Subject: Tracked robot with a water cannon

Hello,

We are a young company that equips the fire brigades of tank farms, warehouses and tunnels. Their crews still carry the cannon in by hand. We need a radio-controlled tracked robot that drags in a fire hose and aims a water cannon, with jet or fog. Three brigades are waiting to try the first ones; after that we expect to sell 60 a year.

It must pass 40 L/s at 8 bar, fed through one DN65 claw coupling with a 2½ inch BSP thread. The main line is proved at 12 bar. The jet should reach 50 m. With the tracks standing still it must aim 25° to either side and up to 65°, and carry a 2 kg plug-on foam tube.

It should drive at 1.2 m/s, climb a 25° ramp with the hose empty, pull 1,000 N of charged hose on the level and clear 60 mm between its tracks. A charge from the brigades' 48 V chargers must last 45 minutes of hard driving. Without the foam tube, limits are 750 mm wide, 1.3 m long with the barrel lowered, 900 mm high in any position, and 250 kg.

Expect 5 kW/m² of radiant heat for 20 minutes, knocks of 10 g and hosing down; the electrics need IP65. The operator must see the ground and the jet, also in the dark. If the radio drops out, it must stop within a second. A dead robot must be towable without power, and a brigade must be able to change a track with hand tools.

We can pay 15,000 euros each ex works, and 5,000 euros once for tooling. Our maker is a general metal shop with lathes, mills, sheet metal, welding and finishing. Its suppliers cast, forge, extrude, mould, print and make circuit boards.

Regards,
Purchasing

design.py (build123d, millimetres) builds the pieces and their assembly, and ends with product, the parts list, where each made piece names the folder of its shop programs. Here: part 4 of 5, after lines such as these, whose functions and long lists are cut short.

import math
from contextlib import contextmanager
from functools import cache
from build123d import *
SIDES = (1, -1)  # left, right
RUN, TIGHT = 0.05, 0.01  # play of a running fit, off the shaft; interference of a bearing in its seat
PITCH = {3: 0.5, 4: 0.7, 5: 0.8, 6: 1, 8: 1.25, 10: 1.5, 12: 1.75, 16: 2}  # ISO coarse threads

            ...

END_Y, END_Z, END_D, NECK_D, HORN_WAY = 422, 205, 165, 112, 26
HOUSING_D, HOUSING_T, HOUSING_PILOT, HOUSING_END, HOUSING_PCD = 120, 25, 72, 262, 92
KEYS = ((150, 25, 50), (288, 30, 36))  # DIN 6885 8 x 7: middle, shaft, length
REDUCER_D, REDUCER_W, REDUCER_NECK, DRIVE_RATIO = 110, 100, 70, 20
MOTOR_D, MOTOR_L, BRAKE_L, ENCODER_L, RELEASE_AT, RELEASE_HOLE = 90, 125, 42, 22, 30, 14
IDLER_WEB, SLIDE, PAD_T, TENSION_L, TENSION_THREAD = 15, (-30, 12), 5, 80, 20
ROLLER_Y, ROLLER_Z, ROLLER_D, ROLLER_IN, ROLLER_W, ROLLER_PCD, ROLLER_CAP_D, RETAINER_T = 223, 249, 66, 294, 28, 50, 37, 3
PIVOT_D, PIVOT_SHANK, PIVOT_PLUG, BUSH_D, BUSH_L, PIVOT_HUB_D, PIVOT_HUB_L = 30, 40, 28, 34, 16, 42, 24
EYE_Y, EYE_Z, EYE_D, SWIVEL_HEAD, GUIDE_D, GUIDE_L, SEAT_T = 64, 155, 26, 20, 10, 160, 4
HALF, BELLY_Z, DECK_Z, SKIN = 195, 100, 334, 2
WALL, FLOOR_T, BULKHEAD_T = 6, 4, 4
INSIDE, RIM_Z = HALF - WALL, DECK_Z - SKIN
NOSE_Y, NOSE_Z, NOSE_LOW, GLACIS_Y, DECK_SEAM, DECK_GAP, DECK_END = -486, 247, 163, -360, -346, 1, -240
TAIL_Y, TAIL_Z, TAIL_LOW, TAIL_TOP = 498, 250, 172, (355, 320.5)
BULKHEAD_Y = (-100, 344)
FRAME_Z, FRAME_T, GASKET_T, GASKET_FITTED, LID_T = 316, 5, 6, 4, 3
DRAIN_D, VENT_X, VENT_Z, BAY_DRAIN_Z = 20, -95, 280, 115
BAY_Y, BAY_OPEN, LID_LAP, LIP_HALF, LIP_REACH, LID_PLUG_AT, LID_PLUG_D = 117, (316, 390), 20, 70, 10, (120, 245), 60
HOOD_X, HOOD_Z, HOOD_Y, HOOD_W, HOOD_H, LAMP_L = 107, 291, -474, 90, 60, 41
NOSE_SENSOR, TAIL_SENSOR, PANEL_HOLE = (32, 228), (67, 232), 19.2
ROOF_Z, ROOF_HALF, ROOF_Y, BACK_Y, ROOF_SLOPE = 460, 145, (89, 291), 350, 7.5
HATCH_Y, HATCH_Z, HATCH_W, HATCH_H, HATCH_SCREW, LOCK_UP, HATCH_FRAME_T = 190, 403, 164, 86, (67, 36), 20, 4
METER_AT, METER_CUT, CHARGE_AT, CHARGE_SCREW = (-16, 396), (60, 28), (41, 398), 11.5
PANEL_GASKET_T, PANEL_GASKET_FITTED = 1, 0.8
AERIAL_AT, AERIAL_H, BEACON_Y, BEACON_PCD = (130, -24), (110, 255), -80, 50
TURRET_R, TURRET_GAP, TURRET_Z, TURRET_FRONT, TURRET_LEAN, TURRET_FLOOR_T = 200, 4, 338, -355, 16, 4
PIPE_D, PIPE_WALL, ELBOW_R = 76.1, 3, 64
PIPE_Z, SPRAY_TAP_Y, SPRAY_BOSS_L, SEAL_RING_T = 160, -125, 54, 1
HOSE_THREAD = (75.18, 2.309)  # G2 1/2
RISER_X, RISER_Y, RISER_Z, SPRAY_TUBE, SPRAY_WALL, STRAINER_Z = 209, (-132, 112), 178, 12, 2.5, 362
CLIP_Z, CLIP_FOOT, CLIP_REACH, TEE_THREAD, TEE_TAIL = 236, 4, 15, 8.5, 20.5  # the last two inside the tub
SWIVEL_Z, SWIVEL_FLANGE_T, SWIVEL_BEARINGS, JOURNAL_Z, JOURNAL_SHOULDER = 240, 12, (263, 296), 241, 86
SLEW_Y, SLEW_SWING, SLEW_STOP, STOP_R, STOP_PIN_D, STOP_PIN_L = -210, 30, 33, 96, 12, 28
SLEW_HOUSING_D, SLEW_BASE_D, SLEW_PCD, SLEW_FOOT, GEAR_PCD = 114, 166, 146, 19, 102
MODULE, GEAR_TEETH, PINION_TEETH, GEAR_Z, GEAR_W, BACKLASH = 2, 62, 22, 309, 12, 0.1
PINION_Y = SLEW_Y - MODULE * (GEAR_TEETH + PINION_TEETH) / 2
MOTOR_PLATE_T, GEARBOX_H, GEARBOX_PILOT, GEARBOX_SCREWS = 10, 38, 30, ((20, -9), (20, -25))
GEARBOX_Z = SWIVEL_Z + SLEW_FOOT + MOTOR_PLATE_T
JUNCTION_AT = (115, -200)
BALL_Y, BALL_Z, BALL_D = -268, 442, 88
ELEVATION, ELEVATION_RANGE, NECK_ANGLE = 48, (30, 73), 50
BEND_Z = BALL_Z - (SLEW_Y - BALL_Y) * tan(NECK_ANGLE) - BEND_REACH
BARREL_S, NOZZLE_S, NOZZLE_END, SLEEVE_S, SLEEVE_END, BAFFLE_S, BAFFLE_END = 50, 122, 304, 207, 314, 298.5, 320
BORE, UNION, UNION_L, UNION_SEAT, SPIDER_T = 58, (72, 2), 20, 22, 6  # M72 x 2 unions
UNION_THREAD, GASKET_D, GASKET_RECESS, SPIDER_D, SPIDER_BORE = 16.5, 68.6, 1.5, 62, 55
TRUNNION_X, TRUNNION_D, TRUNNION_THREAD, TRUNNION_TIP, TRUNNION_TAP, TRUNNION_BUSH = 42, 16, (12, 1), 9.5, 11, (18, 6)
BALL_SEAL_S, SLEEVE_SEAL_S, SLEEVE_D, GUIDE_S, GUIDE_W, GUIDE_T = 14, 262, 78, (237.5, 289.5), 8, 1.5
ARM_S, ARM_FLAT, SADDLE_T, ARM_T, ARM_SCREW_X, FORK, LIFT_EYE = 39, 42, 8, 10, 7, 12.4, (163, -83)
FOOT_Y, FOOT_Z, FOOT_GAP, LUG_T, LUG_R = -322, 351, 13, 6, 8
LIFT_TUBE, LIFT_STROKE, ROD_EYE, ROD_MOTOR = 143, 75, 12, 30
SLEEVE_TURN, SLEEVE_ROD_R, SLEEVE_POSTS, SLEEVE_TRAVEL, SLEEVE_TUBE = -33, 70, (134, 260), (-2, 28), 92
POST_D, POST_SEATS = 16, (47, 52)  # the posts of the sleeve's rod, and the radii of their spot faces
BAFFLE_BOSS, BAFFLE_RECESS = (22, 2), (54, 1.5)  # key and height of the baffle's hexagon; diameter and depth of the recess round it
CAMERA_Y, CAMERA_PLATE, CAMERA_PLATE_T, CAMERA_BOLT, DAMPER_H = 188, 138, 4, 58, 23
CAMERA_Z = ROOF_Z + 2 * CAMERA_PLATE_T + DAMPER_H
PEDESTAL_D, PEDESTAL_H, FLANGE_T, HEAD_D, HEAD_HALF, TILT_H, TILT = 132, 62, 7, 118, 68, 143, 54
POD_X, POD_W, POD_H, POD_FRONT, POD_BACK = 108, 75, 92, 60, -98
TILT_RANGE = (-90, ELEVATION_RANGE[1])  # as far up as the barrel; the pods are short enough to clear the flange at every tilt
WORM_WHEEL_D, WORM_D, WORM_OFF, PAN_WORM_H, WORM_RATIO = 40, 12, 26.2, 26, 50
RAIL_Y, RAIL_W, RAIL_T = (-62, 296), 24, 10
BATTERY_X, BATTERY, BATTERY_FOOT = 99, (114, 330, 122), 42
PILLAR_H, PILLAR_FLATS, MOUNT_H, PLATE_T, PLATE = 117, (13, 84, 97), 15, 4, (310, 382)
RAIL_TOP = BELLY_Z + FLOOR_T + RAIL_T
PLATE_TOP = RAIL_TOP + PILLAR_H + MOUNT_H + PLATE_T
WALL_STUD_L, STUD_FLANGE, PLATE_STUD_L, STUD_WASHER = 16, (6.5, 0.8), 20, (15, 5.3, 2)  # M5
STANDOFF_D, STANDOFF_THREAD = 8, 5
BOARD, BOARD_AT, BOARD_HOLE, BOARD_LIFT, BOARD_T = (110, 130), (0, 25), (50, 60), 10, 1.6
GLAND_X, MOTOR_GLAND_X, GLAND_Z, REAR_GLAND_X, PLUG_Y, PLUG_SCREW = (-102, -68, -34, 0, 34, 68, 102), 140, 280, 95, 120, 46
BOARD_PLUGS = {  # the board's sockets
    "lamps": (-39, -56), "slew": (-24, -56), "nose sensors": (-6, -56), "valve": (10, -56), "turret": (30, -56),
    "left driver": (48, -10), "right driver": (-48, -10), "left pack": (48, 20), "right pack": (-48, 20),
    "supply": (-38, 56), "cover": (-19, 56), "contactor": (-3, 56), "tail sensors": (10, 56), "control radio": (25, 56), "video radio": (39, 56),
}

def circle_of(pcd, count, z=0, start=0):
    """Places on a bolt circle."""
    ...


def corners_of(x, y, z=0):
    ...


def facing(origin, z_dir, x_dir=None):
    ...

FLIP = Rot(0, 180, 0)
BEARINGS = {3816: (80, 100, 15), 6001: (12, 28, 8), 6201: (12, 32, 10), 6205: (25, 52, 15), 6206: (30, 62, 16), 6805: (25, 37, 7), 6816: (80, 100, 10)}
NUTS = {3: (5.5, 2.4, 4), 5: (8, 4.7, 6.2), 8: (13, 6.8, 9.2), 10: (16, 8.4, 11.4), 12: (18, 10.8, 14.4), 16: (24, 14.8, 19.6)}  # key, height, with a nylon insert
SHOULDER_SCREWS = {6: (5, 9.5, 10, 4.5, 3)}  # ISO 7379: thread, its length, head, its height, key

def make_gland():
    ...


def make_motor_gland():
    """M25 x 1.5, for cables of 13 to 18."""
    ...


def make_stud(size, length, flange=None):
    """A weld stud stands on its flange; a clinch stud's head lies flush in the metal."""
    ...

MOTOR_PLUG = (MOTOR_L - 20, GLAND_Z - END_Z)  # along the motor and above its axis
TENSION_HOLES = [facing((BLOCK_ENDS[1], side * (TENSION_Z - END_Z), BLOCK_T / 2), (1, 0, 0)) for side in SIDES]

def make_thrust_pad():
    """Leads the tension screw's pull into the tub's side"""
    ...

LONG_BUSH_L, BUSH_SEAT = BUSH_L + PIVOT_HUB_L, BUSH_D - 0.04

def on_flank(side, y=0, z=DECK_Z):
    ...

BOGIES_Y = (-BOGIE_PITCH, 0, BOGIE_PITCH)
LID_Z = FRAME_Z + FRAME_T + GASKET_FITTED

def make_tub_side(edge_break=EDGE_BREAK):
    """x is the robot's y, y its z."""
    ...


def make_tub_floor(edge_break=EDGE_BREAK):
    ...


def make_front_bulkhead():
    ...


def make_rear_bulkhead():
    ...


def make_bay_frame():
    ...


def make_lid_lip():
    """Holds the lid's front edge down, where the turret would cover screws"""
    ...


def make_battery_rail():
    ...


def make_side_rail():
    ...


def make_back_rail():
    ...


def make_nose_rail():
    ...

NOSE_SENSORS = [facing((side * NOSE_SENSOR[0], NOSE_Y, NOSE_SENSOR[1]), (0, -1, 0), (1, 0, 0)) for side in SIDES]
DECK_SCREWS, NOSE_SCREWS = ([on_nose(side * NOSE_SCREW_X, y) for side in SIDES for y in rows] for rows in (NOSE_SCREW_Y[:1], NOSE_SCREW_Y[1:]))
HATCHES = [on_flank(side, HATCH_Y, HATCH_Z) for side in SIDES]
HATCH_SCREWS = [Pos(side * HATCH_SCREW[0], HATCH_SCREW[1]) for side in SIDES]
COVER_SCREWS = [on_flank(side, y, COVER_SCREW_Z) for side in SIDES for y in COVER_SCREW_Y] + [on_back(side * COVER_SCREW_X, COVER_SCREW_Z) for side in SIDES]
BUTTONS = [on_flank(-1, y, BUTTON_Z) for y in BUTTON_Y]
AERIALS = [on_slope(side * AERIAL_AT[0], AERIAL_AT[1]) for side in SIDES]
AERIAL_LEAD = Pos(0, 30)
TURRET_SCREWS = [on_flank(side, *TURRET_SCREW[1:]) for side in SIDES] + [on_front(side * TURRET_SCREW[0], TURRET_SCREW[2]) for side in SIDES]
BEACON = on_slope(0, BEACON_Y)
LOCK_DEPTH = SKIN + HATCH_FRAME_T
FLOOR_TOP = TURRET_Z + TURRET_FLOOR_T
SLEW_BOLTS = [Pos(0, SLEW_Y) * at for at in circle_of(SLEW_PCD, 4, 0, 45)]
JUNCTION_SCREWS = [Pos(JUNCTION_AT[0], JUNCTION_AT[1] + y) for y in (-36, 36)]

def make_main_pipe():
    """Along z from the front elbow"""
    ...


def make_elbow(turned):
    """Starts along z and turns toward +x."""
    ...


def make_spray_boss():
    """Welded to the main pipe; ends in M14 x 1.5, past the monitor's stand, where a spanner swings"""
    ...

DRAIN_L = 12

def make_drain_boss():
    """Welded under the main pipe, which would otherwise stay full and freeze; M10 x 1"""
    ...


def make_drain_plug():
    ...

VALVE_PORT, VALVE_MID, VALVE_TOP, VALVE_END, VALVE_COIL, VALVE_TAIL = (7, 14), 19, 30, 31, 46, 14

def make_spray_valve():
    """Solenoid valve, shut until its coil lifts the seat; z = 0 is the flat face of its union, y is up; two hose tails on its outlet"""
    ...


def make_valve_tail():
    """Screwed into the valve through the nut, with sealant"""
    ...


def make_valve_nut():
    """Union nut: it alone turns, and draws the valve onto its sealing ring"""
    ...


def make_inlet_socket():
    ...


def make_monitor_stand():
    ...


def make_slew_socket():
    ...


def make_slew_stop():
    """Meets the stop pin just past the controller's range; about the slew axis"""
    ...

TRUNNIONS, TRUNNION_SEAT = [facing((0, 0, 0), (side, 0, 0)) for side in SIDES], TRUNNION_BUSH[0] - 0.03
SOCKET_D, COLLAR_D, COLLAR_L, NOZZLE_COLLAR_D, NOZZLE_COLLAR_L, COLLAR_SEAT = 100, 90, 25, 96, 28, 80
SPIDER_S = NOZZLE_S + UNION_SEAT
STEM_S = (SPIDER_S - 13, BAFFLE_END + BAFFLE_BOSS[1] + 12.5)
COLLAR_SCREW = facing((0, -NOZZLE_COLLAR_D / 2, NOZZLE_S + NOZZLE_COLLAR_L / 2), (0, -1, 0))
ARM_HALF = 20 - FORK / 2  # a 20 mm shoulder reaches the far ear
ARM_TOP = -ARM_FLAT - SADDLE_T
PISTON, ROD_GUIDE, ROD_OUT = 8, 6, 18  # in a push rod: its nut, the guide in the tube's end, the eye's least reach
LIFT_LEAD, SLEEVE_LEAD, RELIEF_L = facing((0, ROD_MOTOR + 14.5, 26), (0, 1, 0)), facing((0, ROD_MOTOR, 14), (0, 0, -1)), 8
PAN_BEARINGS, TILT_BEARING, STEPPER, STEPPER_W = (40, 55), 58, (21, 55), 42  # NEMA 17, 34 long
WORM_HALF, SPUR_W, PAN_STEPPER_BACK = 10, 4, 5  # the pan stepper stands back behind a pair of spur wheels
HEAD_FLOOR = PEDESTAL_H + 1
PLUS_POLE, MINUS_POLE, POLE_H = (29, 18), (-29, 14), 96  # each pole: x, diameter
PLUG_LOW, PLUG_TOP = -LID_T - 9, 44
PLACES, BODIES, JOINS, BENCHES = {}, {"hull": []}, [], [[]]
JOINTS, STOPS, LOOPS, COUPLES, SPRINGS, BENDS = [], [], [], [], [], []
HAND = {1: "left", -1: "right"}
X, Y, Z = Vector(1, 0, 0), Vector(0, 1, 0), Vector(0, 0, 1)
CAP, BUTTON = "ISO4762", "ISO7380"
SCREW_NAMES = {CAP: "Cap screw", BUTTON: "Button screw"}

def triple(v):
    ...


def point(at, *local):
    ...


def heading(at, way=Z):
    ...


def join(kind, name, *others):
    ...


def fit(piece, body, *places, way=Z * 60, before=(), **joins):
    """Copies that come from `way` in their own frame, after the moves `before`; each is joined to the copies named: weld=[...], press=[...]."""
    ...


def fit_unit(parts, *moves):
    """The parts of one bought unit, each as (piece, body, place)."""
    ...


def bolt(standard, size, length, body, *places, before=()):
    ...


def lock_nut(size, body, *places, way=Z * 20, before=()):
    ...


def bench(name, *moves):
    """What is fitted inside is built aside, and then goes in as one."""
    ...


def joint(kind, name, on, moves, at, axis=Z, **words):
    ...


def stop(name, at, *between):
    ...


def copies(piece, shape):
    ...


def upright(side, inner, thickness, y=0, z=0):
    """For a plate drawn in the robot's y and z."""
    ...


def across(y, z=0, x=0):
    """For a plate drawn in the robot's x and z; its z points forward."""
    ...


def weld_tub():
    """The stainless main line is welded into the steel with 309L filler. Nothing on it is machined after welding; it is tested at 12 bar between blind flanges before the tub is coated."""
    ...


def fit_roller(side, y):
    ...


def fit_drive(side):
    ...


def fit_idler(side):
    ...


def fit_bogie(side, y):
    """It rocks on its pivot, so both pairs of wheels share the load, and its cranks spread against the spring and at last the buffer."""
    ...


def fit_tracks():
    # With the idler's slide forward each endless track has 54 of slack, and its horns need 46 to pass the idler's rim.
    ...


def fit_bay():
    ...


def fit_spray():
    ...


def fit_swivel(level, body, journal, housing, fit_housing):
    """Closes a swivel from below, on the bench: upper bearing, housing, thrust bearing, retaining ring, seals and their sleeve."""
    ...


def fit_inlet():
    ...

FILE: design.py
def fit_slew_drive():
    shaft = SLEW_WORM * Rot(0, 0, 90)
    with bench("slew housing", Z * -90):
        fit("Slew housing", "hull", Pos(0, SLEW_Y, SWIVEL_Z))
        with bench("slew drive", Z * 60):
            fit("Motor plate", "hull", Pos(0, SLEW_Y, SWIVEL_Z + SLEW_FOOT))
            fit_unit([("Slew gearmotor", "hull", SLEW_WORM), ("Slew output", "slew pinion", shaft)], Z * 30)
            bolt(CAP, 4, 16, "hull", *[SLEW_WORM * Pos(side * x, y, -MOTOR_PLATE_T) * FLIP for side in SIDES for x, y in GEARBOX_SCREWS])
            fit("Slew pinion", "slew pinion", Pos(0, 0, GEAR_Z - 1 - GEARBOX_Z) * shaft, way=Z * 30)
            fit("Wide washer M5", "slew pinion", Pos(0, PINION_Y, GEAR_Z + GEAR_W + 1), way=Z * 10)
            bolt(BUTTON, 5, 10, "slew pinion", Pos(0, PINION_Y, GEAR_Z + GEAR_W + 2.2))


def fit_slew():
    level = lambda z: Pos(0, SLEW_Y, z)
    with bench("slew unit", Z * 60):
        spindle = fit("Spindle", "turret", level(JOURNAL_Z))
        fit("Ball", "turret", BALL * Rot(90 - NECK_ANGLE, 0, 0), weld=fit("Neck bend", "turret", level(BEND_Z) * Rot(0, 0, -90), weld=spindle))
        with bench("turret floor", Z * -130):
            floor = fit("Turret floor", "turret", Pos())
            fit("Foot lug", "turret", *[upright(side, FOOT_GAP / 2, LUG_T, FOOT_Y, FOOT_Z) for side in SIDES], way=Y * 30, weld=floor)
            fit("Stop pin", "turret", Pos(0, SLEW_Y + STOP_R, FLOOR_TOP - 1), way=Z * -30, weld=floor)
        gear = fit("Slew gear", "turret", level(GEAR_Z), way=Z * -120)
        bolt(CAP, 5, 30, "turret", *[level(GEAR_Z + 8.5) * at * FLIP for at in circle_of(GEAR_PCD, 6)])
        fit_swivel(level, "turret", spindle, "Slew housing", fit_slew_drive)
    bolt(CAP, 8, 40, "hull", *[Pos(0, 0, GEARBOX_Z) * at for at in SLEW_BOLTS])
    fit("Junction box", "turret", Pos(*JUNCTION_AT, FLOOR_TOP))
    bolt(CAP, 4, 8, "turret", *[Pos(0, 0, FLOOR_TOP + 3) * at for at in JUNCTION_SCREWS])
    joint("hinge", "slew", "hull", "turret", level(TURRET_Z), range=[-SLEW_SWING, SLEW_SWING])
    joint("hinge", "slew pinion", "hull", "slew pinion", SLEW_WORM)
    COUPLES.append({"follows": "slew pinion", "drive": "slew", "ratio": -GEAR_TEETH / PINION_TEETH, "between": ["Slew pinion-1", gear]})


def fit_nose():
    fit("Deck plate", "hull", Pos(), way=Y * -260)
    bolt(BUTTON, 4, 6, "hull", *DECK_SCREWS)
    with bench("nose", Y * -260):
        nose = fit("Nose", "hull", Pos())
        for side in SIDES:
            lamp = across(HOOD_Y + LAMP_L, HOOD_Z, side * HOOD_X)
            hood = fit("Lamp hood", "hull", Pos(side * HOOD_X, HOOD_Y, HOOD_Z), weld=nose)
            fit("Lamp strap", "hull", lamp * Pos(0, 0, -3), way=Z * 60, weld=hood)
            fit_unit([(f"Lamp {name}", "hull", lamp) for name in ("body", "reflector", "lens")], Y * -60)
            bolt(CAP, 6, 12, "hull", lamp * Pos(0, 0, -3) * FLIP)
        fit("Range sensor", "hull", *NOSE_SENSORS, way=Z * 30)
        fit("Panel nut", "hull", *[at * BEHIND for at in NOSE_SENSORS], way=Z * 20)
    bolt(BUTTON, 4, 6, "hull", *NOSE_SCREWS)


def fit_elevation():
    fit_unit([("Lift actuator", "lift actuator", LIFT), ("Lift rod", "lift rod", LIFT * Pos(0, 0, LIFT_LENGTH))], Y * -120)
    foot, eye = (facing(at.position, -X) for at in (LIFT * Pos(0, 0, LIFT_LENGTH), LIFT))
    fit("Shoulder screw 6x25", "turret", foot * Pos(0, 0, FOOT_GAP / 2 + LUG_T), way=Z * 40)
    lock_nut(5, "turret", foot * FLIP * Pos(0, 0, FOOT_GAP / 2 + LUG_T))
    with bench("ball socket", heading(BARREL) * 90):
        socket = fit("Ball socket", "barrel", BARREL)
        fit("Trunnion bush", "barrel", *[BARREL * at * Pos(0, 0, SOCKET_D / 2 - 0.5 - TRUNNION_BUSH[1]) for at in TRUNNIONS], way=Z * 20, press=socket)
        fit("O-ring 83x3.5", "barrel", BARREL * Pos(0, 0, BALL_SEAL_S), way=Z * -60)
        fit("Arm saddle", "barrel", BARREL * facing((0, -ARM_FLAT, ARM_S), -Y, X), way=Z * 30)
        fit("Lift arm", "barrel", BARREL * facing((0, 0, 0), -X, Z), way=Y * -30)
        bolt(CAP, 6, 25, "barrel", *[BARREL * facing((side * ARM_SCREW_X, ARM_TOP - ARM_T, ARM_S), -Y) for side in SIDES])
    fit("Trunnion", "turret", *[BALL * at * Pos(0, 0, TRUNNION_X) for at in TRUNNIONS], way=Z * 25)
    fit("Shoulder screw 6x20", "barrel", eye * Pos(0, 0, ARM_HALF), way=Z * 40)
    joint("hinge", "elevation", "turret", "barrel", BALL, -X, range=[limit - ELEVATION for limit in ELEVATION_RANGE])
    joint("hinge", "lift foot", "turret", "lift rod", foot)
    joint("slide", "lift stroke", "lift rod", "lift actuator", LIFT, -Z, range=[round(LIFT_TUBE + ROD_OUT + stroke - LIFT_LENGTH, 2) for stroke in (0, LIFT_STROKE)])
    LOOPS.append({"between": ["lift actuator", "barrel"], "at": triple(eye.position), "axis": triple(X)})


def fit_turret_cover():
    with bench("turret cover", Z * 140):
        cover = fit("Turret cover", "turret", Pos())
        for name in ("Turret back", "Left turret corner", "Right turret corner"):
            fit(name, "turret", Pos(), way=Z * -140, weld=cover)
        fit_unit([("Beacon base", "turret", BEACON), ("Beacon lens", "turret", BEACON)], heading(BEACON) * 30)
        bolt(CAP, 4, 10, "turret", *[BEACON * at * BEHIND for at in circle_of(BEACON_PCD, 3, 0, 90)])
    bolt(BUTTON, 4, 6, "turret", *TURRET_SCREWS)


def fit_nozzle():
    along = lambda s: NOZZLE * Pos(0, 0, s)
    fit("Union gasket", "barrel", along(BARREL_S + UNION_L - 0.25))
    fit("Barrel", "barrel", BARREL)
    with bench("nozzle", heading(NOZZLE) * 60):
        fit("Nozzle body", "barrel", NOZZLE)
        fit("Nozzle collar", "barrel", NOZZLE, way=Z * -40)
        fit("Guide ring", "barrel", *[along(s) for s in GUIDE_S], way=Z * 80)
        fit("O-ring 73x3", "barrel", along(SLEEVE_SEAL_S), way=Z * 90)
        fit("Sleeve", "sleeve", NOZZLE, way=Z * 120)
        with bench("stem", heading(NOZZLE) * -220):
            fit("Stem", "barrel", NOZZLE)
            fit("Spider", "barrel", along(SPIDER_S), way=Z * -30)
            lock_nut(10, "barrel", along(SPIDER_S) * FLIP)
        fit("Baffle", "barrel", NOZZLE)
        lock_nut(10, "barrel", along(BAFFLE_END + BAFFLE_BOSS[1]))
        fit("Union gasket", "barrel", along(NOZZLE_S + UNION_L - 0.25), way=Z * -40)
    fit("Set screw M6x8", "barrel", NOZZLE * COLLAR_SCREW * Pos(0, 0, -RUN / 2), way=Z * 15)
    posts = [NOZZLE * facing((seat, 0, s), X) for seat, s in zip(POST_SEATS, SLEEVE_POSTS)]
    fit("Rear post", "barrel", posts[0])
    fit("Front post", "sleeve", posts[1])
    eyes = [NOZZLE * Pos(SLEEVE_ROD_R, 0, s) * Rot(0, 0, 180) for s in SLEEVE_POSTS]
    case, rod_ = fit_unit([("Sleeve actuator", "barrel", eyes[0]), ("Sleeve rod", "sleeve", eyes[1])], heading(NOZZLE, X) * 40)
    for body, length, s in zip(("barrel", "sleeve"), (35, 30), SLEEVE_POSTS):
        bolt(CAP, 5, length, body, NOZZLE * facing((SLEEVE_ROD_R + ROD_EYE / 2, 0, s), X))
    joint("slide", "pattern", "barrel", "sleeve", along(SLEEVE_S), range=SLEEVE_TRAVEL)
    for end in SLEEVE_TRAVEL:
        stop("pattern", end, rod_, case)

def fit_camera():
    lower, base = Pos(0, CAMERA_Y, ROOF_Z), Pos(0, CAMERA_Y, CAMERA_Z)
    bolts = corners_of(CAMERA_BOLT, CAMERA_BOLT)
    fit("Roof grommet", "hull", lower, way=Z * 10)
    fit("Camera plate", "hull", lower)
    fit("Camera mount", "hull", *[lower * Pos(0, 0, CAMERA_PLATE_T) * at for at in bolts])
    lock_nut(8, "hull", *[lower * at * BEHIND for at in bolts])
    fit("Camera plate", "hull", base * Pos(0, 0, -CAMERA_PLATE_T))
    tilt = base * Pos(0, 0, TILT_H) * Rot(90 - TILT, 0, 0)
    pan_worm, pan_motor, tilt_worm = base * across(0, PAN_WORM_H, WORM_OFF), base * across(-PAN_STEPPER_BACK, PAN_WORM_H), base * Pos(0, -WORM_OFF, TILT_H) * FLIP
    on_tilt = lambda x: tilt * facing((x, 0, 0), X, -Z)
    parts = [("Camera pedestal", "hull", base), ("Slip ring", "hull", base), ("Slip ring rotor", "head", base), ("Pan spindle", "head", base),
             ("Worm wheel", "head", base * Pos(0, 0, PAN_WORM_H)), ("Stepper", "hull", pan_motor), ("Pan rotor", "pan rotor", pan_motor), ("Pan worm", "pan worm", pan_worm),
             ("Worm wheel", "pods", on_tilt(0)), ("Stepper", "head", tilt_worm), ("Worm", "tilt worm", tilt_worm), ("Tilt shaft", "pods", on_tilt(0)),
             ("Camera board", "head", base), ("Head shell", "head", base), ("Head shell", "head", base * Rot(0, 0, 180))]
    seats = [("head", "hull", base * Pos(0, 0, z)) for z in PAN_BEARINGS] + [("pods", "head", on_tilt(x)) for x in (TILT_BEARING, -TILT_BEARING - BEARINGS[6805][2])]
    parts += [part for inner, outer, at in seats for part in (("Camera inner ring", inner, at), ("Camera outer ring", outer, at))]
    for side, name, inside in ((1, "Zoom", "Zoom module"), (-1, "Infrared", "Infrared lamp")):
        parts += [(piece, "pods", tilt * Pos(side * POD_X, 0, 0)) for piece in (f"{name} pod", f"{name} face", f"{name} window", inside)]
    fit_unit(parts, Z * 60)
    for at in bolts:
        bolt(CAP, 8, 16, "hull", base * Pos(0, 0, FLANGE_T - 3) * at, before=[Y * math.copysign(80, at.position.Y)])
    joint("hinge", "pan", "hull", "head", base)
    joint("hinge", "tilt", "head", "pods", tilt, -X, range=[limit - TILT for limit in TILT_RANGE])
    for k, (name, on, at, worm) in enumerate((("pan", "hull", pan_worm, "Pan worm-1"), ("tilt", "head", tilt_worm, "Worm-1")), 1):
        joint("hinge", f"{name} worm", on, f"{name} worm", at)
        COUPLES.append({"follows": f"{name} worm", "drive": name, "ratio": WORM_RATIO, "between": [worm, f"Worm wheel-{k}"], "unit": True})
    joint("hinge", "pan rotor", "hull", "pan rotor", pan_motor)
    COUPLES.append({"follows": "pan rotor", "drive": "pan worm", "ratio": -1, "between": ["Pan rotor-1", "Pan worm-1"], "unit": True})


def fit_rear_cover():
    with bench("rear cover", Z * 140):
        cover = fit("Rear cover", "hull", Pos())
        for at in HATCHES:
            lock = at * Pos(0, LOCK_UP)
            fit("Hatch frame", "hull", at * Pos(0, 0, -SKIN), way=Z * -30, weld=cover)
            fit("Hatch", "hull", at, way=Z * 20)
            bolt(BUTTON, 4, 6, "hull", *[at * screw for screw in HATCH_SCREWS])
            fit("Cam lock", "hull", lock, way=Z * 20)
            fit("Panel nut", "hull", lock * BEHIND, way=Z * 20)
            fit("Lock cam", "hull", lock * Pos(0, 0, -LOCK_DEPTH), way=Z * -20)
            fit("Wide washer M4", "hull", lock * Pos(0, 0, -LOCK_DEPTH) * BEHIND, way=Z * 20)
            bolt(BUTTON, 4, 8, "hull", lock * Pos(0, 0, -LOCK_DEPTH - 1) * BEHIND)
        for name, at in (("Meter gasket", METER_SEAT), ("Socket gasket", CHARGE_SEAT)):
            fit(name, "hull", at * Pos(0, 0, -(PANEL_GASKET_T + PANEL_GASKET_FITTED) / 2), way=Z * 10)
        case, window = fit_unit([("Voltmeter", "hull", METER_SEAT), ("Meter window", "hull", METER_SEAT)], heading(METER_SEAT) * 30)
        join("snap", case, cover)
        join("glue", window, case)
        fit("Charge socket", "hull", CHARGE_SEAT, way=Z * 30)
        bolt(BUTTON, 3, 10, "hull", *[CHARGE_SEAT * at for at in corners_of(CHARGE_SCREW, CHARGE_SCREW, 2)])
        lock_nut(3, "hull", *[CHARGE_SEAT * at * BEHIND for at in corners_of(CHARGE_SCREW, CHARGE_SCREW, -PANEL_GASKET_FITTED)])
        for name, at in zip(("Power button", "Stop button"), BUTTONS):
            fit(name, "hull", at, way=Z * 40)
            fit("Panel nut", "hull", at * BEHIND, way=Z * 35)
        for name, at in zip(("Short aerial", "Long aerial"), AERIALS):
            fit(name, "hull", at, way=Z * 20, magnet=cover)
            fit("Grommet", "hull", at * AERIAL_LEAD, way=Z * 10)
        fit_camera()
    bolt(BUTTON, 4, 6, "hull", *COVER_SCREWS)


BEHIND = Pos(0, 0, -SKIN) * FLIP
SPRAY_BOSS = facing((PIPE_D / 2, SPRAY_TAP_Y, PIPE_Z), X, Y)
VALVE = SPRAY_BOSS * Pos(0, 0, SPRAY_BOSS_L + SEAL_RING_T)
DRAIN_BOSS = Pos(0, SPRAY_TAP_Y, PIPE_Z - PIPE_D / 2) * FLIP
LID_SOCKET = Pos(0, PLUG_Y, LID_Z + LID_T)
GLANDS = [across(BULKHEAD_Y[0], GLAND_Z, x) for x in GLAND_X] + [facing((REAR_GLAND_X, BULKHEAD_Y[1] + BULKHEAD_T, GLAND_Z), Y, X)]
SLEW_WORM = Pos(0, PINION_Y, GEARBOX_Z)
METER_SEAT, CHARGE_SEAT = (on_flank(1, *at) * Pos(0, 0, PANEL_GASKET_FITTED) for at in (METER_AT, CHARGE_AT))
BALL = Pos(0, BALL_Y, BALL_Z)
BARREL = BALL * Rot(90 - ELEVATION, 0, 0)
NOZZLE = BARREL * Rot(0, 0, SLEEVE_TURN)
LIFT_REACH = Vector(0, FOOT_Y, FOOT_Z) - point(BARREL, 0, LIFT_EYE[1], LIFT_EYE[0])
LIFT, LIFT_LENGTH = facing(Vector(0, FOOT_Y, FOOT_Z) - LIFT_REACH, LIFT_REACH, X), LIFT_REACH.length


def assemble():
    weld_tub()
    fit("Sealing ring", "hull", VALVE * Pos(0, 0, -SEAL_RING_T), way=Z * 10)
    with bench("spray valve", X * 12, Y * -70, Z * 200):
        for name in ("Valve tail", "Valve nut", "Spray valve"):
            fit(name, "hull", VALVE, way=Z * 30)
    fit("Drain plug", "hull", DRAIN_BOSS * Pos(0, 0, DRAIN_L), way=Z * 25)
    fit("Cable gland", "hull", *GLANDS, way=Z * 14)
    fit("Motor gland", "hull", *[across(BULKHEAD_Y[0], GLAND_Z, side * MOTOR_GLAND_X) for side in SIDES], way=Z * 14)
    for name, z in (("Drain plug", BAY_DRAIN_Z), ("Bay vent", VENT_Z)):  # the bay is tight up to its breather, near the top of the tracks
        fit(name, "hull", facing((VENT_X, BULKHEAD_Y[1] + BULKHEAD_T, z), Y, X), way=Z * 14, before=[Z * 240])
    for side in SIDES:
        for y in (-ROLLER_Y, ROLLER_Y):
            fit_roller(side, y)
        fit_drive(side)
        fit_idler(side)
        for y in BOGIES_Y:
            fit_bogie(side, y)
    for stage in (fit_spray, fit_bay, fit_inlet, fit_slew, fit_nose, fit_elevation, fit_turret_cover, fit_nozzle, fit_rear_cover, fit_tracks):
        stage()


# ---------------------------------------------------------------- the product

STEEL, C45, STAINLESS, ALUMINIUM, SHEET_ALUMINIUM = "mild steel S235", "steel C45", "stainless steel 304", "aluminium 6061-T6", "aluminium 5052-H32"
RED, BLACK, ANODISED, ZINC, WHITE = "#c8141e paint", "#1c1c1e paint", "#33322c anodised aluminium", "zinc steel", "#e6e3da paint"
MADE = {  # (material, finish): pieces
    (STEEL, BLACK): ("Tub floor", "Tub side", "Front bulkhead", "Rear bulkhead", "Bay frame", "Battery rail", "Monitor stand", "Nose rail", "Side rail", "Back rail",
                     "Thrust pad", "Lid", "Lid lip", "Slew stop", "Bogie bracket", "Stop finger", "Crank", "Pivot hub", "Eye boss", "Wheel tube", "Sprocket", "Camera plate"),
    (STEEL, RED): ("Deck plate", "Nose", "Lamp hood", "Lamp strap", "Tail", "Inlet guard", "Guard lip", "Rear cover", "Hatch", "Hatch frame", "Turret cover", "Turret back",
                   "Left turret corner", "Right turret corner", "Turret floor", "Foot lug", "Stop pin"),
    (STEEL, ZINC): ("Tension block", "Shaft washer", "Shaft spacer", "Wheel spacer", "Lock cam"),
    (STEEL, "#a8935a zinc steel"): ("Pivot cap",),
    (C45, ZINC): ("Drive shaft", "Sprocket hub", "Idler axle", "Roller axle", "Wheel axle", "Slew gear", "Slew pinion"),
    ("spring steel", RED): ("Spring",),
    (STAINLESS, "stainless steel"): ("Front band", "Rear band", "Band patch", "Tail band", "Riser", "Spray rail", "Spider", "Stem", "Rear post", "Front post", "Trunnion",
                                     "Seal sleeve"),
    (STAINLESS, BLACK): ("Main pipe", "Spray boss", "Drain boss", "Slew socket", "Inlet socket", "Pivot pin", "Fixed swivel", "Sliding swivel"),
    (STAINLESS, RED): ("Inlet spigot", "Inlet nipple", "Spindle", "Ball"),
    (ALUMINIUM, "aluminium"): ("Sprocket cap", "Idler cap", "Roller cap", "Spring seat", "Slew housing", "Inlet housing", "Motor plate", "Pillar"),
    (ALUMINIUM, BLACK): ("Bearing housing", "Idler carrier"),
    (ALUMINIUM, ANODISED): ("Ball socket", "Barrel", "Nozzle body", "Nozzle collar", "Sleeve", "Baffle", "Arm saddle", "Lift arm"),
    (SHEET_ALUMINIUM, "aluminium"): ("Electronics plate",),
    (SHEET_ALUMINIUM, BLACK): ("Roller retainer",),
    (ALUMINIUM, "#1c1c1e anodised aluminium"): ("Inner drum", "Outer drum", "Inner idler", "Outer idler", "Roller", "Road wheel", "Inner road wheel"),
    ("foam", "black rubber"): ("Lid gasket",),
    ("rubber EPDM", "black rubber"): ("Union gasket",),
    ("FR4", "green"): ("Control board",),
    (ALUMINIUM, "bare aluminium"): ("Heat bridge",),
}


def thread(male, d, start, end, pitch=None):
    """Along z between two heights, or between two points."""
    ends = [triple(e) if hasattr(e, "__iter__") else [0, 0, e] for e in (start, end)]
    return {"male": male, "d": d, "pitch": pitch or PITCH[d], "from": ends[0], "to": ends[1]}


def tapped(size, depth, *places):
    return [thread(False, size, at.position, point(at, 0, 0, -depth)) for at in places]


def bought(name, finish, grams, material=None, threads=None):
    return {"bought": name, "finish": finish, "grams": grams, **({"material": material} if material else {}), **({"threads": threads} if threads else {})}


def stainless(standard):
    return {"bought": standard, "finish": "stainless steel", "material": STAINLESS}


GEARMOTOR = "brushless geared motor 48 V 880 W 3000 rpm IP67 with 20:1 hypoid reducer, 4 N m spring brake with a latching hand release, and encoder"
SLEW_MOTOR = "worm geared motor 24 V 20 W IP66, self-locking gearbox, 20 N m at 5 rpm, with position sensor"
LIFT_ROD = "electric push rod actuator 24 V 30 W IP66, 1000 N, 75 mm stroke, self-locking lead screw, with limit switches"
SLEEVE_ROD = "electric push rod actuator 24 V 20 W IP66, 500 N, 30 mm stroke, self-locking lead screw, with limit switches"
CAMERA = "pan-tilt camera 24 V 40 W IP66, zoom and infrared pods of one length, each axis a stepper with 50:1 worm gearbox, slip ring with a coaxial way for the video"
LAMP, BEACON_LAMP, METER = "LED work lamp 24 V 18 W IP67", "LED warning beacon 24 V 3 W", "panel voltmeter 0-100 V, snap-in, potted, IP67 front and back"
PANEL_THREAD = (19, 1)
DARK, SILVER, GREY = "black plastic", "aluminium", "dark grey paint"
BOUGHT = {
    "Track": bought("endless rubber track 118 x 35.8 x 64, flame-retardant, aramid cord", "#242322 rubber", 5200, "rubber"),
    "Reducer": bought(GEARMOTOR, GREY, 3800, ALUMINIUM, tapped(8, 16, *circle_of(HOUSING_PCD, 4, 0, 45))),
    "Reducer output": bought(GEARMOTOR, "steel", 1400), "Motor stator": bought(GEARMOTOR, BLACK, 3300), "Motor rotor": bought(GEARMOTOR, "steel", 1100),
    "Motor brake": bought(GEARMOTOR, ZINC, 900), "Motor encoder": bought(GEARMOTOR, DARK, 250),
    "Lip seal": bought("shaft seal 42 x 62 x 7, NBR", "black rubber", 18, "rubber NBR"),
    **{f"Key 8x7x{length}": bought(f"parallel key DIN 6885 A 8 x 7 x {length}", "steel", round(0.42 * length), C45) for _, _, length in KEYS},
    **{f"{ring} ring {number}": {"bought": f"BEARING {number}"} for number in (6001, 6201, 6205) for ring in ("Inner", "Outer")},
    "Inner ring 6206": bought("ball bearing 6206-2RS, 30 x 62 x 16", "steel", 70), "Outer ring 6206": bought("ball bearing 6206-2RS, 30 x 62 x 16", "steel", 130),
    **{f"{ring} ring 6816": bought("stainless ball bearing 6816-2RS, 80 x 100 x 10", "stainless steel", grams) for ring, grams in (("Inner", 60), ("Outer", 90))},
    **{f"{ring} ring 3816": bought("stainless double-row angular contact ball bearing 3816-2RS, 80 x 100 x 15, C0 27 kN", "stainless steel", grams) for ring, grams in (("Inner", 95), ("Outer", 135))},
    **{name: bought(f"plain bush {PIVOT_D} x {BUSH_D} x {length}, bronze with PTFE lining", "bronze", round(1.7 * length), "phosphor bronze") for name, length in (("Pivot bush", BUSH_L), ("Long pivot bush", LONG_BUSH_L))},
    "Wheel shim": bought("shim ring DIN 988 12 x 18 x 1.5, A2", "stainless steel", 1.7, STAINLESS),
    "Tension screw": bought(f"low head socket screw M10 x {TENSION_L}, A2, threaded to the head, with a locking patch", "stainless steel", 51, STAINLESS, [thread(True, 10, 0, -TENSION_L)]),
    "Washer M6": stainless("ISO7089 M6"),
    "Roof grommet": bought("cable grommet 12 x 24 x 2", "black rubber", 3, "rubber EPDM"),
    "Lid plug": bought("blind grommet 60 x 3, IP67", "black rubber", 20, "rubber EPDM"),
    "Guide bolt": bought(f"hexagon bolt ISO 4014 M10 x {GUIDE_L}, A2-70", "stainless steel", 108, STAINLESS, [thread(True, GUIDE_D, -GUIDE_L, 32 - GUIDE_L)]),
    "Guide bush": bought("plain bush 10 x 12 x 20, bronze with PTFE lining", "bronze", 6, "phosphor bronze"),
    "Eye bush": bought("plain bush 16 x 18 x 15, bronze with PTFE lining", "bronze", 7, "phosphor bronze"),
    "Buffer": bought("polyurethane rubber bump stop 25 x 32, 90 Shore A, a push fit on a 10 rod", "black rubber", 16, "rubber"),
    "Swivel circlip": {**bought("circlip DIN 471 16 x 1, stainless", "stainless steel", 0.8, "stainless spring steel 301"), "flexible": True},
    **{f"Shoulder screw {d}x{length}": bought(f"shoulder screw ISO 7379 {d} x {length}, 12.9, zinc flake", ZINC, round(d * d * (length + 20) / 150), "steel",
                                             [thread(True, SHOULDER_SCREWS[d][0], -length, -length - SHOULDER_SCREWS[d][1])]) for d, length in ((6, 20), (6, 25))},
    "Trunnion bush": bought("plain bush 16 x 18 x 6, bronze with PTFE lining", "bronze", 3, "phosphor bronze"),
    "Guide ring": {**bought("split guide ring 78 x 75 x 8, carbon-filled PTFE", "dark grey plastic", 6, "PTFE"), "flexible": True},
    "Set screw M6x8": stainless("ISO4026 M6x8"),
    "Sealing ring": bought("sealing ring 8 x 12 x 1, soft copper", "copper", 0.6, "copper"),
    **{f"Sealing washer M{size}": bought(f"bonded sealing washer M{size}, stainless with EPDM lip", "stainless steel", size / 10, STAINLESS) for size in (3, 5)},
    "Gasket spacer": bought("spacer 8 x 5.3 x 4", "stainless steel", 0.9, STAINLESS),
    "Drain plug": bought("screw plug DIN 908 M10 x 1 with a captive seal", "stainless steel", 7, STAINLESS, [thread(True, 10, 0, -8, 1)]),
    **{f"Wide washer M{size}": bought(f"wide washer ISO 7093 M{size}, A2", "stainless steel", round(size**3 / 80, 1), STAINLESS) for size in (4, 5)},
    "Thick washer M5": bought("thick washer DIN 7349 M5, A2", "stainless steel", 2.4, STAINLESS),
    "Thick washer M6": bought("thick washer DIN 7349 M6, A2", "stainless steel", 4.6, STAINLESS),
    **{f"Lock nut M{size}": stainless(f"ISO10511 M{size}") for size in NUTS}, "Jam nut": stainless("ISO4035 M10"), "Tee nut": stainless("ISO4035 M14x1.5"),
    "Panel nut": bought("panel nut M19 x 1", "steel", 4, "brass", [thread(False, PANEL_THREAD[0], 0, 3, PANEL_THREAD[1])]),
    **{f"O-ring {size}": {"bought": f"ORING {size}", "material": "rubber EPDM"} for size in ("71x3", "73x3", "83x3.5")},
    "Retaining ring": {**bought("spiral retaining ring for an 80 shaft, two turns, without lugs, 76.5 x 88.5 x 2.4, stainless", "stainless steel", 28, "stainless spring steel 301"), "flexible": True},
    "Cable gland": {"bought": "GLAND M16"},
    "Motor gland": bought("cable gland M25 x 1.5 IP68, for 13 to 18 mm", DARK, 22, "PA6", [thread(True, 25, 0, -9, 1.5)]),
    "Bay vent": bought("membrane breather M12 x 1.5 IP68", "stainless steel", 16, STAINLESS, [thread(True, 12, 0, -8, 1.5)]),
    "Grommet": bought("cable grommet 3 x 7 x 2", "black rubber", 1, "rubber EPDM"),
    "Elbow": bought("weld elbow 90 deg DN65, 76.1 x 3, short radius", BLACK, 550, STAINLESS),
    "Inlet elbow": bought("weld elbow 90 deg DN65, 76.1 x 3, short radius, painted", RED, 550, STAINLESS),
    "Neck bend": bought("weld elbow DN65, 76.1 x 3, short radius, supplied cut to 40 deg", RED, 245, STAINLESS),
    "Hose coupling": bought("fire hose claw coupling DN65 with 2.5 inch BSP female thread and seal", SILVER, 620, ALUMINIUM, [thread(False, HOSE_THREAD[0], 0, 22, HOSE_THREAD[1])]),
    "Spray valve": bought("solenoid valve 24 V 8 W IP67, 16 bar, inlet M10 x 1, with two hose tails and ferrules", "brass", 290, "brass", [thread(False, 10, VALVE_PORT[0], VALVE_PORT[1] + 1.5, 1)]),
    "Valve tail": bought("flat-sealing union tail M10 x 1", "brass", 7, "brass", [thread(True, 10, VALVE_PORT[1], VALVE_PORT[0] - 2, 1)]),
    "Valve nut": bought("union nut M14 x 1.5", "brass", 13, "brass", [thread(False, 14, -SEAL_RING_T - TEE_THREAD, 0, 1.5)]),
    **{f"{HAND[side].title()} spray tee": bought(f"compression tee 12 mm, {HAND[side]} stem M14 x 1.5 with hose tail and ferrule", "stainless steel", 65, STAINLESS,
                                                 [thread(True, 14, X * -side * (RISER_X - HALF), X * -side * (RISER_X - INSIDE + TEE_THREAD), 1.5)]) for side in SIDES},
    "Spray elbow": bought("compression elbow 12 mm", "stainless steel", 42, STAINLESS),
    "Spray head": bought("cooling spray head: union, Y strainer and fan nozzle, 12 mm", "stainless steel", 210, STAINLESS),
    "Tube clip": bought("tube clip 12 mm", "stainless steel", 35, STAINLESS),
    "Slew gearmotor": bought(SLEW_MOTOR, SILVER, 900, ALUMINIUM, tapped(4, 10, *[Pos(side * x, y) * FLIP for side in SIDES for x, y in GEARBOX_SCREWS])),
    "Slew output": bought(SLEW_MOTOR, "steel", 160, "steel", tapped(5, GEAR_W - 0.5, Pos(0, 0, GEAR_Z + GEAR_W + 0.5 - GEARBOX_Z))),
    "Lift actuator": bought(LIFT_ROD, SILVER, 720, ALUMINIUM), "Lift rod": bought(LIFT_ROD, "stainless steel", 130, STAINLESS),
    "Sleeve actuator": bought(SLEEVE_ROD, SILVER, 520, ALUMINIUM), "Sleeve rod": bought(SLEEVE_ROD, "stainless steel", 80, STAINLESS),
    "Junction box": bought("junction box IP67 with terminals and glands", "grey plastic", 90, "PC"),
    "Lamp body": bought(LAMP, BLACK, 260, ALUMINIUM, tapped(6, 11, FLIP)), "Lamp reflector": bought(LAMP, "chrome", 25), "Lamp lens": bought(LAMP, "clear", 10, "PC"),
    "Beacon base": bought(BEACON_LAMP, DARK, 150, "ABS", tapped(4, 10, *[at * FLIP for at in circle_of(BEACON_PCD, 3, 0, 90)])),
    "Beacon lens": bought(BEACON_LAMP, "#ff9a10 plastic", 60, "PC"),
    "Range sensor": bought("ultrasonic range sensor 24 V IP67, M19 x 1", DARK, 20, "ABS", [thread(True, PANEL_THREAD[0], 0, -16, PANEL_THREAD[1])]),
    "Voltmeter": bought(METER, DARK, 30, "ABS"), "Meter window": bought(METER, "#5a0a0a plastic", 2, "PC"),
    "Charge socket": bought("charging socket 60 V 20 A with screw cap, flange mount, potted, IP67 front and back", "chrome", 45, "zinc"),
    "Meter gasket": bought("panel gasket for a 60 x 28 cut-out, 1 thick", "black rubber", 0.7, "rubber EPDM"),
    "Socket gasket": bought("flange gasket 30 x 30 x 1 for a 19 mm socket", "black rubber", 0.7, "rubber EPDM"),
    "Power button": bought("latching power switch 19 mm IP67, 48 V 2 A, with lamp", "chrome", 25, "steel", [thread(True, PANEL_THREAD[0], 0, -14, PANEL_THREAD[1])]),
    "Stop button": bought("latching stop switch 19 mm IP67, 48 V 2 A, normally closed", DARK, 25, "steel", [thread(True, PANEL_THREAD[0], 0, -14, PANEL_THREAD[1])]),
    "Cam lock": bought("cam lock M19 x 1", "chrome", 25, "zinc", [thread(True, PANEL_THREAD[0], 0, -LOCK_DEPTH, PANEL_THREAD[1]), thread(False, 4, 0.2 - LOCK_DEPTH - SKIN, 2)]),
    "Short aerial": bought("whip aerial 1.2 GHz on a magnet foot", DARK, 35), "Long aerial": bought("whip aerial 433 MHz on a magnet foot", DARK, 45),
    "Camera mount": bought("rubber mount 22 x 23, M8 stud and thread", "black rubber", 30, "steel", [thread(True, 8, 0, -18), thread(False, 8, DAMPER_H, DAMPER_H - 10)]),
    "Plate mount": bought("rubber mount 20 x 15, M6 stud and thread", "black rubber", 16, "steel", [thread(True, 6, 0, -10), thread(False, 6, MOUNT_H, MOUNT_H - 10)]),
    **{name: bought(CAMERA, finish, grams) for name, finish, grams in (
        ("Camera pedestal", WHITE, 950), ("Pan spindle", SILVER, 190), ("Head shell", WHITE, 420), ("Tilt shaft", "steel", 300), ("Worm wheel", "bronze", 65), ("Worm", "steel", 70),
        ("Pan worm", "steel", 35), ("Pan rotor", "steel", 70), ("Stepper", BLACK, 180), ("Slip ring", DARK, 12), ("Slip ring rotor", "brass", 10), ("Camera inner ring", "steel", 8), ("Camera outer ring", "steel", 14), ("Camera board", "green", 35),
        ("Zoom pod", WHITE, 480), ("Zoom face", WHITE, 85), ("Zoom module", DARK, 240),
        ("Infrared pod", WHITE, 480), ("Infrared face", WHITE, 50), ("Infrared lamp", BLACK, 330))},
    "Zoom window": bought(CAMERA, "#3a1216 plastic", 7, "glass"), "Infrared window": bought(CAMERA, "#101418 plastic", 28, "glass"),
    "Battery": bought("lithium battery pack 48 V 20 Ah IP67, 13 cells in series, with protection board, thermistor and keyed poles", "#27476e paint", 10500, "steel"),
    "Motor driver": bought("brushless motor driver 48 V 60 A peak with brake output and encoder input", BLACK, 480, ALUMINIUM),
    "Converter": bought("DC converter 48 V to 24 V 15 A", SILVER, 280, ALUMINIUM),
    "Control radio": bought("control radio 433 MHz 24 V 2 W, RS485", SILVER, 110, ALUMINIUM), "Video radio": bought("video transmitter 1.2 GHz 24 V 6 W, coaxial input", SILVER, 140, ALUMINIUM),
    "Contactor": bought("sealed contactor 48 V 150 A with precharge, 24 V coil", DARK, 380), "Fuse holder": bought("circuit breaker 48 V 80 A in place of a fuse, its lever isolates the pack and a 15 A tap", DARK, 90),
    "Minus bar": bought("covered bus bar 150 A", DARK, 160), "Button fuse": bought("covered fuse holder with a blade fuse 58 V 1 A", DARK, 15),
    "Charge diode": bought("ideal diode module 80 V 20 A, potted", DARK, 30),
    "Standoff": bought("rubber mount 8 x 10, M3 stud and thread", "black rubber", 2, "steel", [thread(True, 3, 0, -PLATE_T), thread(False, 3, BOARD_LIFT, BOARD_LIFT - STANDOFF_THREAD)]),
    "Weld stud": bought(f"weld stud ISO 13918 PT M5 x {WALL_STUD_L}, A2-50", "stainless steel", 2.3, STAINLESS, [thread(True, 5, 2, WALL_STUD_L)]),
    "Clinch stud": stainless(f"STUD M5x{PLATE_STUD_L}"),
    "Lid socket": bought("sealed panel socket, 24 poles and 3 coaxial, keyed", GREY, 110, "PC"), "Cover plug": bought("sealed plug, 24 poles and 3 coaxial, keyed", GREY, 130, "PC"),
}
PLANNED_THREADS = {
    "Ball socket": [thread(True, UNION[0], BARREL_S + 4, BARREL_S + UNION_L, UNION[1])],
    "Barrel": [thread(False, UNION[0], BARREL_S, BARREL_S + UNION_THREAD, UNION[1]), thread(True, UNION[0], NOZZLE_S + 4, NOZZLE_S + UNION_L, UNION[1])],
    "Nozzle body": [thread(False, UNION[0], NOZZLE_S, NOZZLE_S + UNION_THREAD, UNION[1])],
    "Idler axle": [thread(True, 16, 0, 28)], "Roller axle": [thread(True, 12, -22, -4)],
    "Stem": [thread(True, 10, STEM_S[0], SPIDER_S + 3), thread(True, 10, STEM_S[1], BAFFLE_END - 2)],
    "Tension block": tapped(10, TENSION_THREAD, *TENSION_HOLES),
    "Fixed swivel": tapped(GUIDE_D, SWIVEL_HEAD, facing((SWIVEL_HEAD / 2, 0, 0), X)),
    "Inlet nipple": [thread(True, HOSE_THREAD[0], 10, 28, HOSE_THREAD[1])],
    "Pillar": [thread(True, 6, -2, -9)],
    "Trunnion": [thread(True, TRUNNION_THREAD[0], -1.5, -TRUNNION_TIP, TRUNNION_THREAD[1])],
    "Ball": [thread(False, TRUNNION_THREAD[0], point(at, 0, 0, TRUNNION_X), point(at, 0, 0, TRUNNION_X - TRUNNION_TAP), TRUNNION_THREAD[1]) for at in TRUNNIONS],
    "Battery rail": tapped(6, RAIL_T, *[Pos(side * BATTERY_X, 0, RAIL_T) for side in SIDES]),
}


def pieces():
    made = {name: {"folder": name.lower().replace(" ", "_"), "material": material, "finish": finish} for (material, finish), names in MADE.items() for name in names}
    for name, threads in PLANNED_THREADS.items():
        made[name]["threads"] = threads
    screws = {name: stainless(name.replace(kind, standard)) for standard, kind in SCREW_NAMES.items() for name in PLACES if name.startswith(kind)}
    return made | BOUGHT | screws


def lead(d, finish, *way):
    """A cable through corners, which it rounds to 3.5 diameters; a name among them says which body holds the corners after it."""
    body, corners = "hull", []
    for item in way:
        body, corners = (item, corners) if isinstance(item, str) else (body, corners + [(body, Vector(item))])
    runs = [(b - a).normalized() for (_, a), (_, b) in zip(corners, corners[1:])]
    through = [(*corners[0], runs[0])]
    for (body, corner), before, after in zip(corners[1:], runs, runs[1:]):
        setback = 3.5 * d * tan(before.get_angle(after) / 2)
        through += [(body, corner - before * setback, before), (body, corner + after * setback, after)]
    through.append((*corners[-1], runs[-1]))
    return {"d": d, "finish": finish, "through": [[body, triple(spot), triple(run)] for body, spot, run in through]}


def plug(name, high):
    """From a socket of the control board straight up to that height."""
    x, y = BOARD_AT[0] + BOARD_PLUGS[name][0], BOARD_AT[1] + BOARD_PLUGS[name][1]
    return (x, y, PLATE_TOP + BOARD_LIFT + BOARD_T), (x, y, high)


def into(at, x, y, z, straight):
    """The last, straight run onto a face."""
    return point(at, x, y, z + straight), point(at, x, y, z)

# Rails
#   48 V, 130 A peak: each pack -> its 80 A breaker -> contactor -> both motor drivers (60 A peak each), on 10 mm2 leads; back by the minus bar.
#   48 V, 15 A: right breaker's tap -> converter. Charging socket -> diode -> left breaker's tap, so the socket's pins are dead without a charger.
#   48 V, 1 A: right breaker's tap -> 1 A fuse -> power button -> the converter's enable input and the voltmeter, which is dead while the robot is off.
#   24 V, 15 A: converter -> control board, which feeds all below, each branch through a self-resetting fuse of its own; it makes its own 3.3 V.
#   24 V, 8 A, behind the board's stop relay: the three H-bridges and the camera.
# Track motors and their brakes: motor drivers, on 3 x 10 + 2 x 1 mm2 through the outer glands. Encoders: the drivers' inputs, through the next glands.
# Slew motor and its position sensor: first H-bridge and an analogue input. Lift and sleeve actuators: second and third H-bridge, by the turret loom.
# Lamps, beacon, spray valve: low-side switches. Control radio, drivers and packs: an RS485 bus that stays inside the bay, with a TVS array at each socket.
# Nose sensors, tail sensors and the camera's axes: an RS485 line each, on a second port, through a transceiver that bears 70 V and behind suppressors.
# Video: zoom module -> slip ring -> third coaxial contact of the cover's plug -> video radio, on 75 ohm coax. The other two contacts feed the aerials.
# Stop button: in series with the coils of contactor and stop relay, so it cuts all seven drives without the controller, and the spring brakes close.
# After 0.5 s without radio the controller halts every axis and drops the contactor. To tow a dead robot, a hexagon key lifts each brake.
def cables():
    plus, minus, black, grey = "red rubber", "blue rubber", "black rubber", "grey rubber"
    pole_y, pole_z, socket_z = BAY_Y + BATTERY[1] / 2 + 12, RAIL_TOP + POLE_H, LID_SOCKET.position.Z + PLUG_LOW
    inside, level, motor_x, motor_y = BULKHEAD_Y[0] + 28, GLAND_Z, INSIDE - REDUCER_W / 2, REDUCER_NECK - END_Y
    lamp_y, sensor_y, found = HOOD_Y + LAMP_L, NOSE_Y + 16, []
    for side in SIDES:
        mirrored = lambda *corners: [(side * x, y, z) for x, y, z in corners]
        for finish, (pole, _), end, y in ((plus, PLUS_POLE, 128, 322), (minus, MINUS_POLE, 70, 333)):  # both packs stand the same way round, so the right one's leads cross
            x = side * BATTERY_X + pole
            found.append(lead(7, finish, (x, pole_y, pole_z), (x, y, pole_z), (side * end, y, 272), (side * end, 273, 272)))
        found += [
            lead(7, plus, *mirrored((128, 217, 281), (128, 190, 281), (23, 190, 281))),  # fuse to contactor
            lead(7, plus, *mirrored((23, 165, 281), (100, 165, 281), (100, 82, 281))),  # contactor to driver
            lead(7, minus, *mirrored((50, 251, 280), (50, 235, 280), (62, 195, 292), (84, 140, 292), (86, 104, 281), (86, 82, 281))),
            lead(17, black, *mirrored((133, -38, level), (133, -48, level), (MOTOR_GLAND_X, -82, level), (MOTOR_GLAND_X, motor_y + MOTOR_PLUG[0], level))),  # motor
            lead(4, black, *mirrored((motor_x, motor_y + MOTOR_PLUG[0], 266), (motor_x, motor_y + MOTOR_L + 22, 266), (motor_x, motor_y + MOTOR_L + 22, END_Z + 42))),  # brake
            lead(5, grey, *mirrored((GLAND_X[-1], -38, level), (GLAND_X[-1], -144, level), (motor_x, -144, 215), (motor_x, motor_y + MOTOR_L + BRAKE_L + ENCODER_L, 215))),
            lead(4, grey, *plug(f"{HAND[side]} driver", 278), *mirrored((77, plug("left driver", 0)[0][1], 278))),
            lead(3.5, grey, *plug(f"{HAND[side]} pack", 294), *mirrored((52, -82, 294), (52, -82, 222), (52, BAY_Y - BATTERY[1] / 2, 222))),
        ]
    found += [
        lead(4, plus, (-128, 217, 262), (-128, 181, 262)), lead(4, minus, (-62, 251, 262), (-62, 225, 262), (-85, 205, 262), (-85, 181, 262)),  # converter
        lead(5, black, *plug("supply", 297), (-75, 128, 297), (-75, 128, 276)),
        lead(4, black, *plug("contactor", 283), (0, 152, 283)),
        lead(4, grey, *plug("control radio", 286), (56, 140, 286), (56, 140, 272)), lead(4, grey, *plug("video radio", 300), (122, 140, 300), (122, 140, 274)),
        lead(6, grey, *plug("cover", 278), (-18, 120, 298), (-18, 120, socket_z)),
        lead(4, plus, (113, 222, 260), (101, 222, 260)), lead(4, plus, (86, 222, 268), (86, 222, 299), (38, 200, 299), (36, 150, 299), (8, 130, 299), (8, 130, socket_z)),  # charging
        lead(2.5, plus, (-113, 222, 260), (-105, 222, 260)), lead(2.5, plus, (-98, 222, 268), (-98, 222, 300), (-40, 200, 300), (-36, 150, 300), (-9, 130, 300), (-9, 130, socket_z)),  # to the power button
        lead(3, black, (-85, 119, 268), (-85, 103, 268), (-30, 110, 268), (-30, 110, socket_z)),  # back from it
        lead(4, minus, (-31, 251, 268), (-31, 128, 268), (-31, 128, socket_z)),
        lead(2.8, black, (70, 128, 272), (70, 128, 286), (30, 128, 300), (30, 128, socket_z)), lead(2.8, black, (135, 128, 274), (135, 128, 288), (24, 110, 303), (24, 110, socket_z)),
        lead(2.8, black, (108, 152, 274), (108, 152, 305), (19, 120, 305), (19, 120, socket_z)),  # video
        lead(5, black, *plug("lamps", level), (GLAND_X[1], inside, level), (GLAND_X[1], -360, level), (-77, -400, 284), (-77, lamp_y, 284)),
        lead(4, black, (-77, lamp_y, 272), (-77, -412, 272), (77, -412, 272), (77, lamp_y, 272)),
        lead(5, black, *plug("slew", level), (GLAND_X[2], inside, level), (GLAND_X[2], -144, level), (-80, -144, 295), (-80, -300, 292), (-28, -300, 292)),
        lead(5, grey, *plug("nose sensors", level), (0, inside, level), (0, -136, level), (-34, -136, 272), (-90, -136, 272), (-90, -290, 272), (-80, -400, 262), (-36, -450, NOSE_SENSOR[1]), (-36, sensor_y, NOSE_SENSOR[1])),
        lead(4, grey, *[(x, y, NOSE_SENSOR[1]) for x, y in ((-28, sensor_y), (-28, -452), (32, -452), (32, sensor_y))]),
        lead(5, grey, *plug("tail sensors", 311), (REAR_GLAND_X, 215, 311), (REAR_GLAND_X, 300, level), (REAR_GLAND_X, 400, level), (71, 455, TAIL_SENSOR[1]), (71, TAIL_Y - 16, TAIL_SENSOR[1])),
        lead(4, grey, (63, TAIL_Y - 16, TAIL_SENSOR[1]), (63, 467, TAIL_SENSOR[1]), (63, 467, 200), (-67, 467, 200), (-67, 467, TAIL_SENSOR[1]), (-67, TAIL_Y - 16, TAIL_SENSOR[1])),
        lead(5, black, *plug("valve", level), (GLAND_X[4], inside, level), (GLAND_X[4], -140, level), (72, -136, 268), *into(VALVE * facing((-VALVE_COIL + 16, 12, VALVE_MID), Y), 0, 0, 0, 60)),
    ]
    box_x, box_y = JUNCTION_AT
    found += [  # the turret's loom, with a loop for the slew, and what the junction box feeds
        lead(7, black, *plug("turret", 292), (GLAND_X[5], inside - 8, level), (GLAND_X[5], -150, level), (168, -150, 304), "turret", (168, box_y, 308), (box_x, box_y, 308), (box_x, box_y, FLOOR_TOP)),
        lead(4, black, "turret", (box_x, box_y + 30, 358), (box_x, -130, 358), *into(BEACON, 0, 0, 12, -55)),
        lead(5, grey, "lift actuator", *into(LIFT * LIFT_LEAD, 0, 0, RELIEF_L, 29)[::-1], point(LIFT, 30, 55, 78), "turret", (52, -335, 388), (52, -300, 372), (box_x - 10, -275, 358), (box_x - 10, box_y - 30, 358)),
        lead(5, grey, "barrel", point(NOZZLE, SLEEVE_ROD_R, -ROD_MOTOR, SLEEVE_POSTS[0] + 14 - RELIEF_L), point(NOZZLE, SLEEVE_ROD_R, -ROD_MOTOR, 70), point(BARREL, 57, -40, 25),
             "turret", (55, -262, 408), (55, -225, 395), (box_x - 45, -205, 358), (box_x - 22, -205, 358)),
    ]
    plug_z, plug_y = LID_SOCKET.position.Z + 30, PLUG_Y - 18
    panel_parts = ((METER_SEAT, -20, 4, 8), (CHARGE_SEAT, -18, 7, 24), (BUTTONS[0], -28, 4, -24), (BUTTONS[1], -28, 4, -8))
    found += [lead(d, black, (x, plug_y, plug_z), (x, at.position.Y + 25, plug_z), *into(at, 0, 0, back, -40)) for at, back, d, x in panel_parts]
    found += [lead(2.8, black, (side * 39, PLUG_Y, plug_z), (side * 80, PLUG_Y, plug_z), point(at * AERIAL_LEAD, 0, 0, -25), point(at * AERIAL_LEAD, 0, 0, 15), point(at, 0, 8.5, 9.5))
              for side, at in zip(SIDES, AERIALS)]
    camera, tilt = Pos(0, CAMERA_Y, CAMERA_Z), Pos(0, CAMERA_Y, CAMERA_Z + TILT_H) * Rot(90 - TILT, 0, 0)
    in_camera = lambda *corners: [point(camera, *corner) for corner in corners]
    found += [
        *[lead(d, black, (x, PLUG_Y, LID_SOCKET.position.Z + PLUG_TOP), (x, PLUG_Y, 395), (x, CAMERA_Y, 425), point(camera, x, 0, 4)) for d, x in ((7, -1.5), (2.8, 4))],  # supply and bus, video
        lead(2.8, black, "head", *in_camera((4, 0, PAN_WORM_H + 10), (4, 0, HEAD_FLOOR + 14), (36, 14, HEAD_FLOOR + 26), (36, 27, TILT_H - 14)),
             "pods", point(tilt, 36, 34, 0), point(tilt, 36, 3.5, 0), point(tilt, POD_X - 19.7, 3.5, 0)),  # video
        lead(2.5, black, *in_camera((-7, 0, 15), (-38, 0, 15), (-38, -40, 15), (-STEPPER_W / 2, -40, 15))),  # pan stepper
        lead(4, black, "head", *in_camera((0, 0, PAN_WORM_H + 10), (0, 0, HEAD_FLOOR + 24), (0, 24, HEAD_FLOOR + 24))),
        lead(2.5, black, "head", *in_camera((8, 24, HEAD_FLOOR + 38), (8, STEPPER_W / 2 - WORM_OFF, HEAD_FLOOR + 38))),  # tilt stepper
    ]
    for side in SIDES:  # into the pods through the tilt shaft
        found.append(lead(2.5, black, "head", *in_camera((side * 24, 27, HEAD_FLOOR + 44), (side * 24, 27, TILT_H - 10)), "pods", point(tilt, side * 28, 30, 0), point(tilt, side * 28, 0, 0),
                          point(tilt, side * (POD_X - (20 if side > 0 else 22)), 0, 0)))
    riser, hose_y = point(VALVE, 0, VALVE_TOP + VALVE_TAIL, VALVE_MID), RISER_Y[0]
    found += [  # spray hoses
        lead(11, black, (VALVE.position.X + VALVE_END + VALVE_TAIL, hose_y, RISER_Z), (INSIDE - TEE_TAIL, hose_y, RISER_Z)),
        lead(11, black, riser, (riser.X, -117, 250), (-60, -114, 250), (-125, hose_y, RISER_Z), (TEE_TAIL - INSIDE, hose_y, RISER_Z)),
    ]
    return found


if __name__ == "__main__":
    assemble()
    assembly = Compound(children=[
        *copies("Tub floor", make_tub_floor()),  # Tub floor
        *copies("Main pipe", make_main_pipe()),  # Main pipe
        *copies("Front bulkhead", make_front_bulkhead()),  # Front bulkhead
        *copies("Rear bulkhead", make_rear_bulkhead()),  # Rear bulkhead
        *copies("Spray boss", make_spray_boss()),  # Spray boss
        *copies("Drain boss", make_drain_boss()),  # Drain boss
        *copies("Elbow", make_elbow(90)),  # Elbow
        *copies("Slew socket", make_slew_socket()),  # Slew socket
        *copies("Inlet socket", make_inlet_socket()),  # Inlet socket
        *copies("Monitor stand", make_monitor_stand()),  # Monitor stand
        *copies("Battery rail", make_battery_rail()),  # Battery rail
        *copies("Tub side", make_tub_side()),  # Tub side
        *copies("Weld stud", make_stud(5, WALL_STUD_L, STUD_FLANGE)),  # Weld stud
        *copies("Bay frame", make_bay_frame()),  # Bay frame
        *copies("Lid lip", make_lid_lip()),  # Lid lip
        *copies("Slew stop", make_slew_stop()),  # Slew stop
        *copies("Thrust pad", make_thrust_pad()),  # Thrust pad
        *copies("Nose rail", make_nose_rail()),  # Nose rail
        *copies("Side rail", make_side_rail()),  # Side rail
        *copies("Back rail", make_back_rail()),  # Back rail
        *copies("Spray valve", make_spray_valve()),  # Spray valve
        *copies("Valve tail", make_valve_tail()),  # Valve tail
        *copies("Valve nut", make_valve_nut()),  # Valve nut
        *copies("Drain plug", make_drain_plug()),  # Drain plug
        *copies("Cable gland", make_gland()),  # Cable gland
        *copies("Motor gland", make_motor_gland()),  # Motor gland
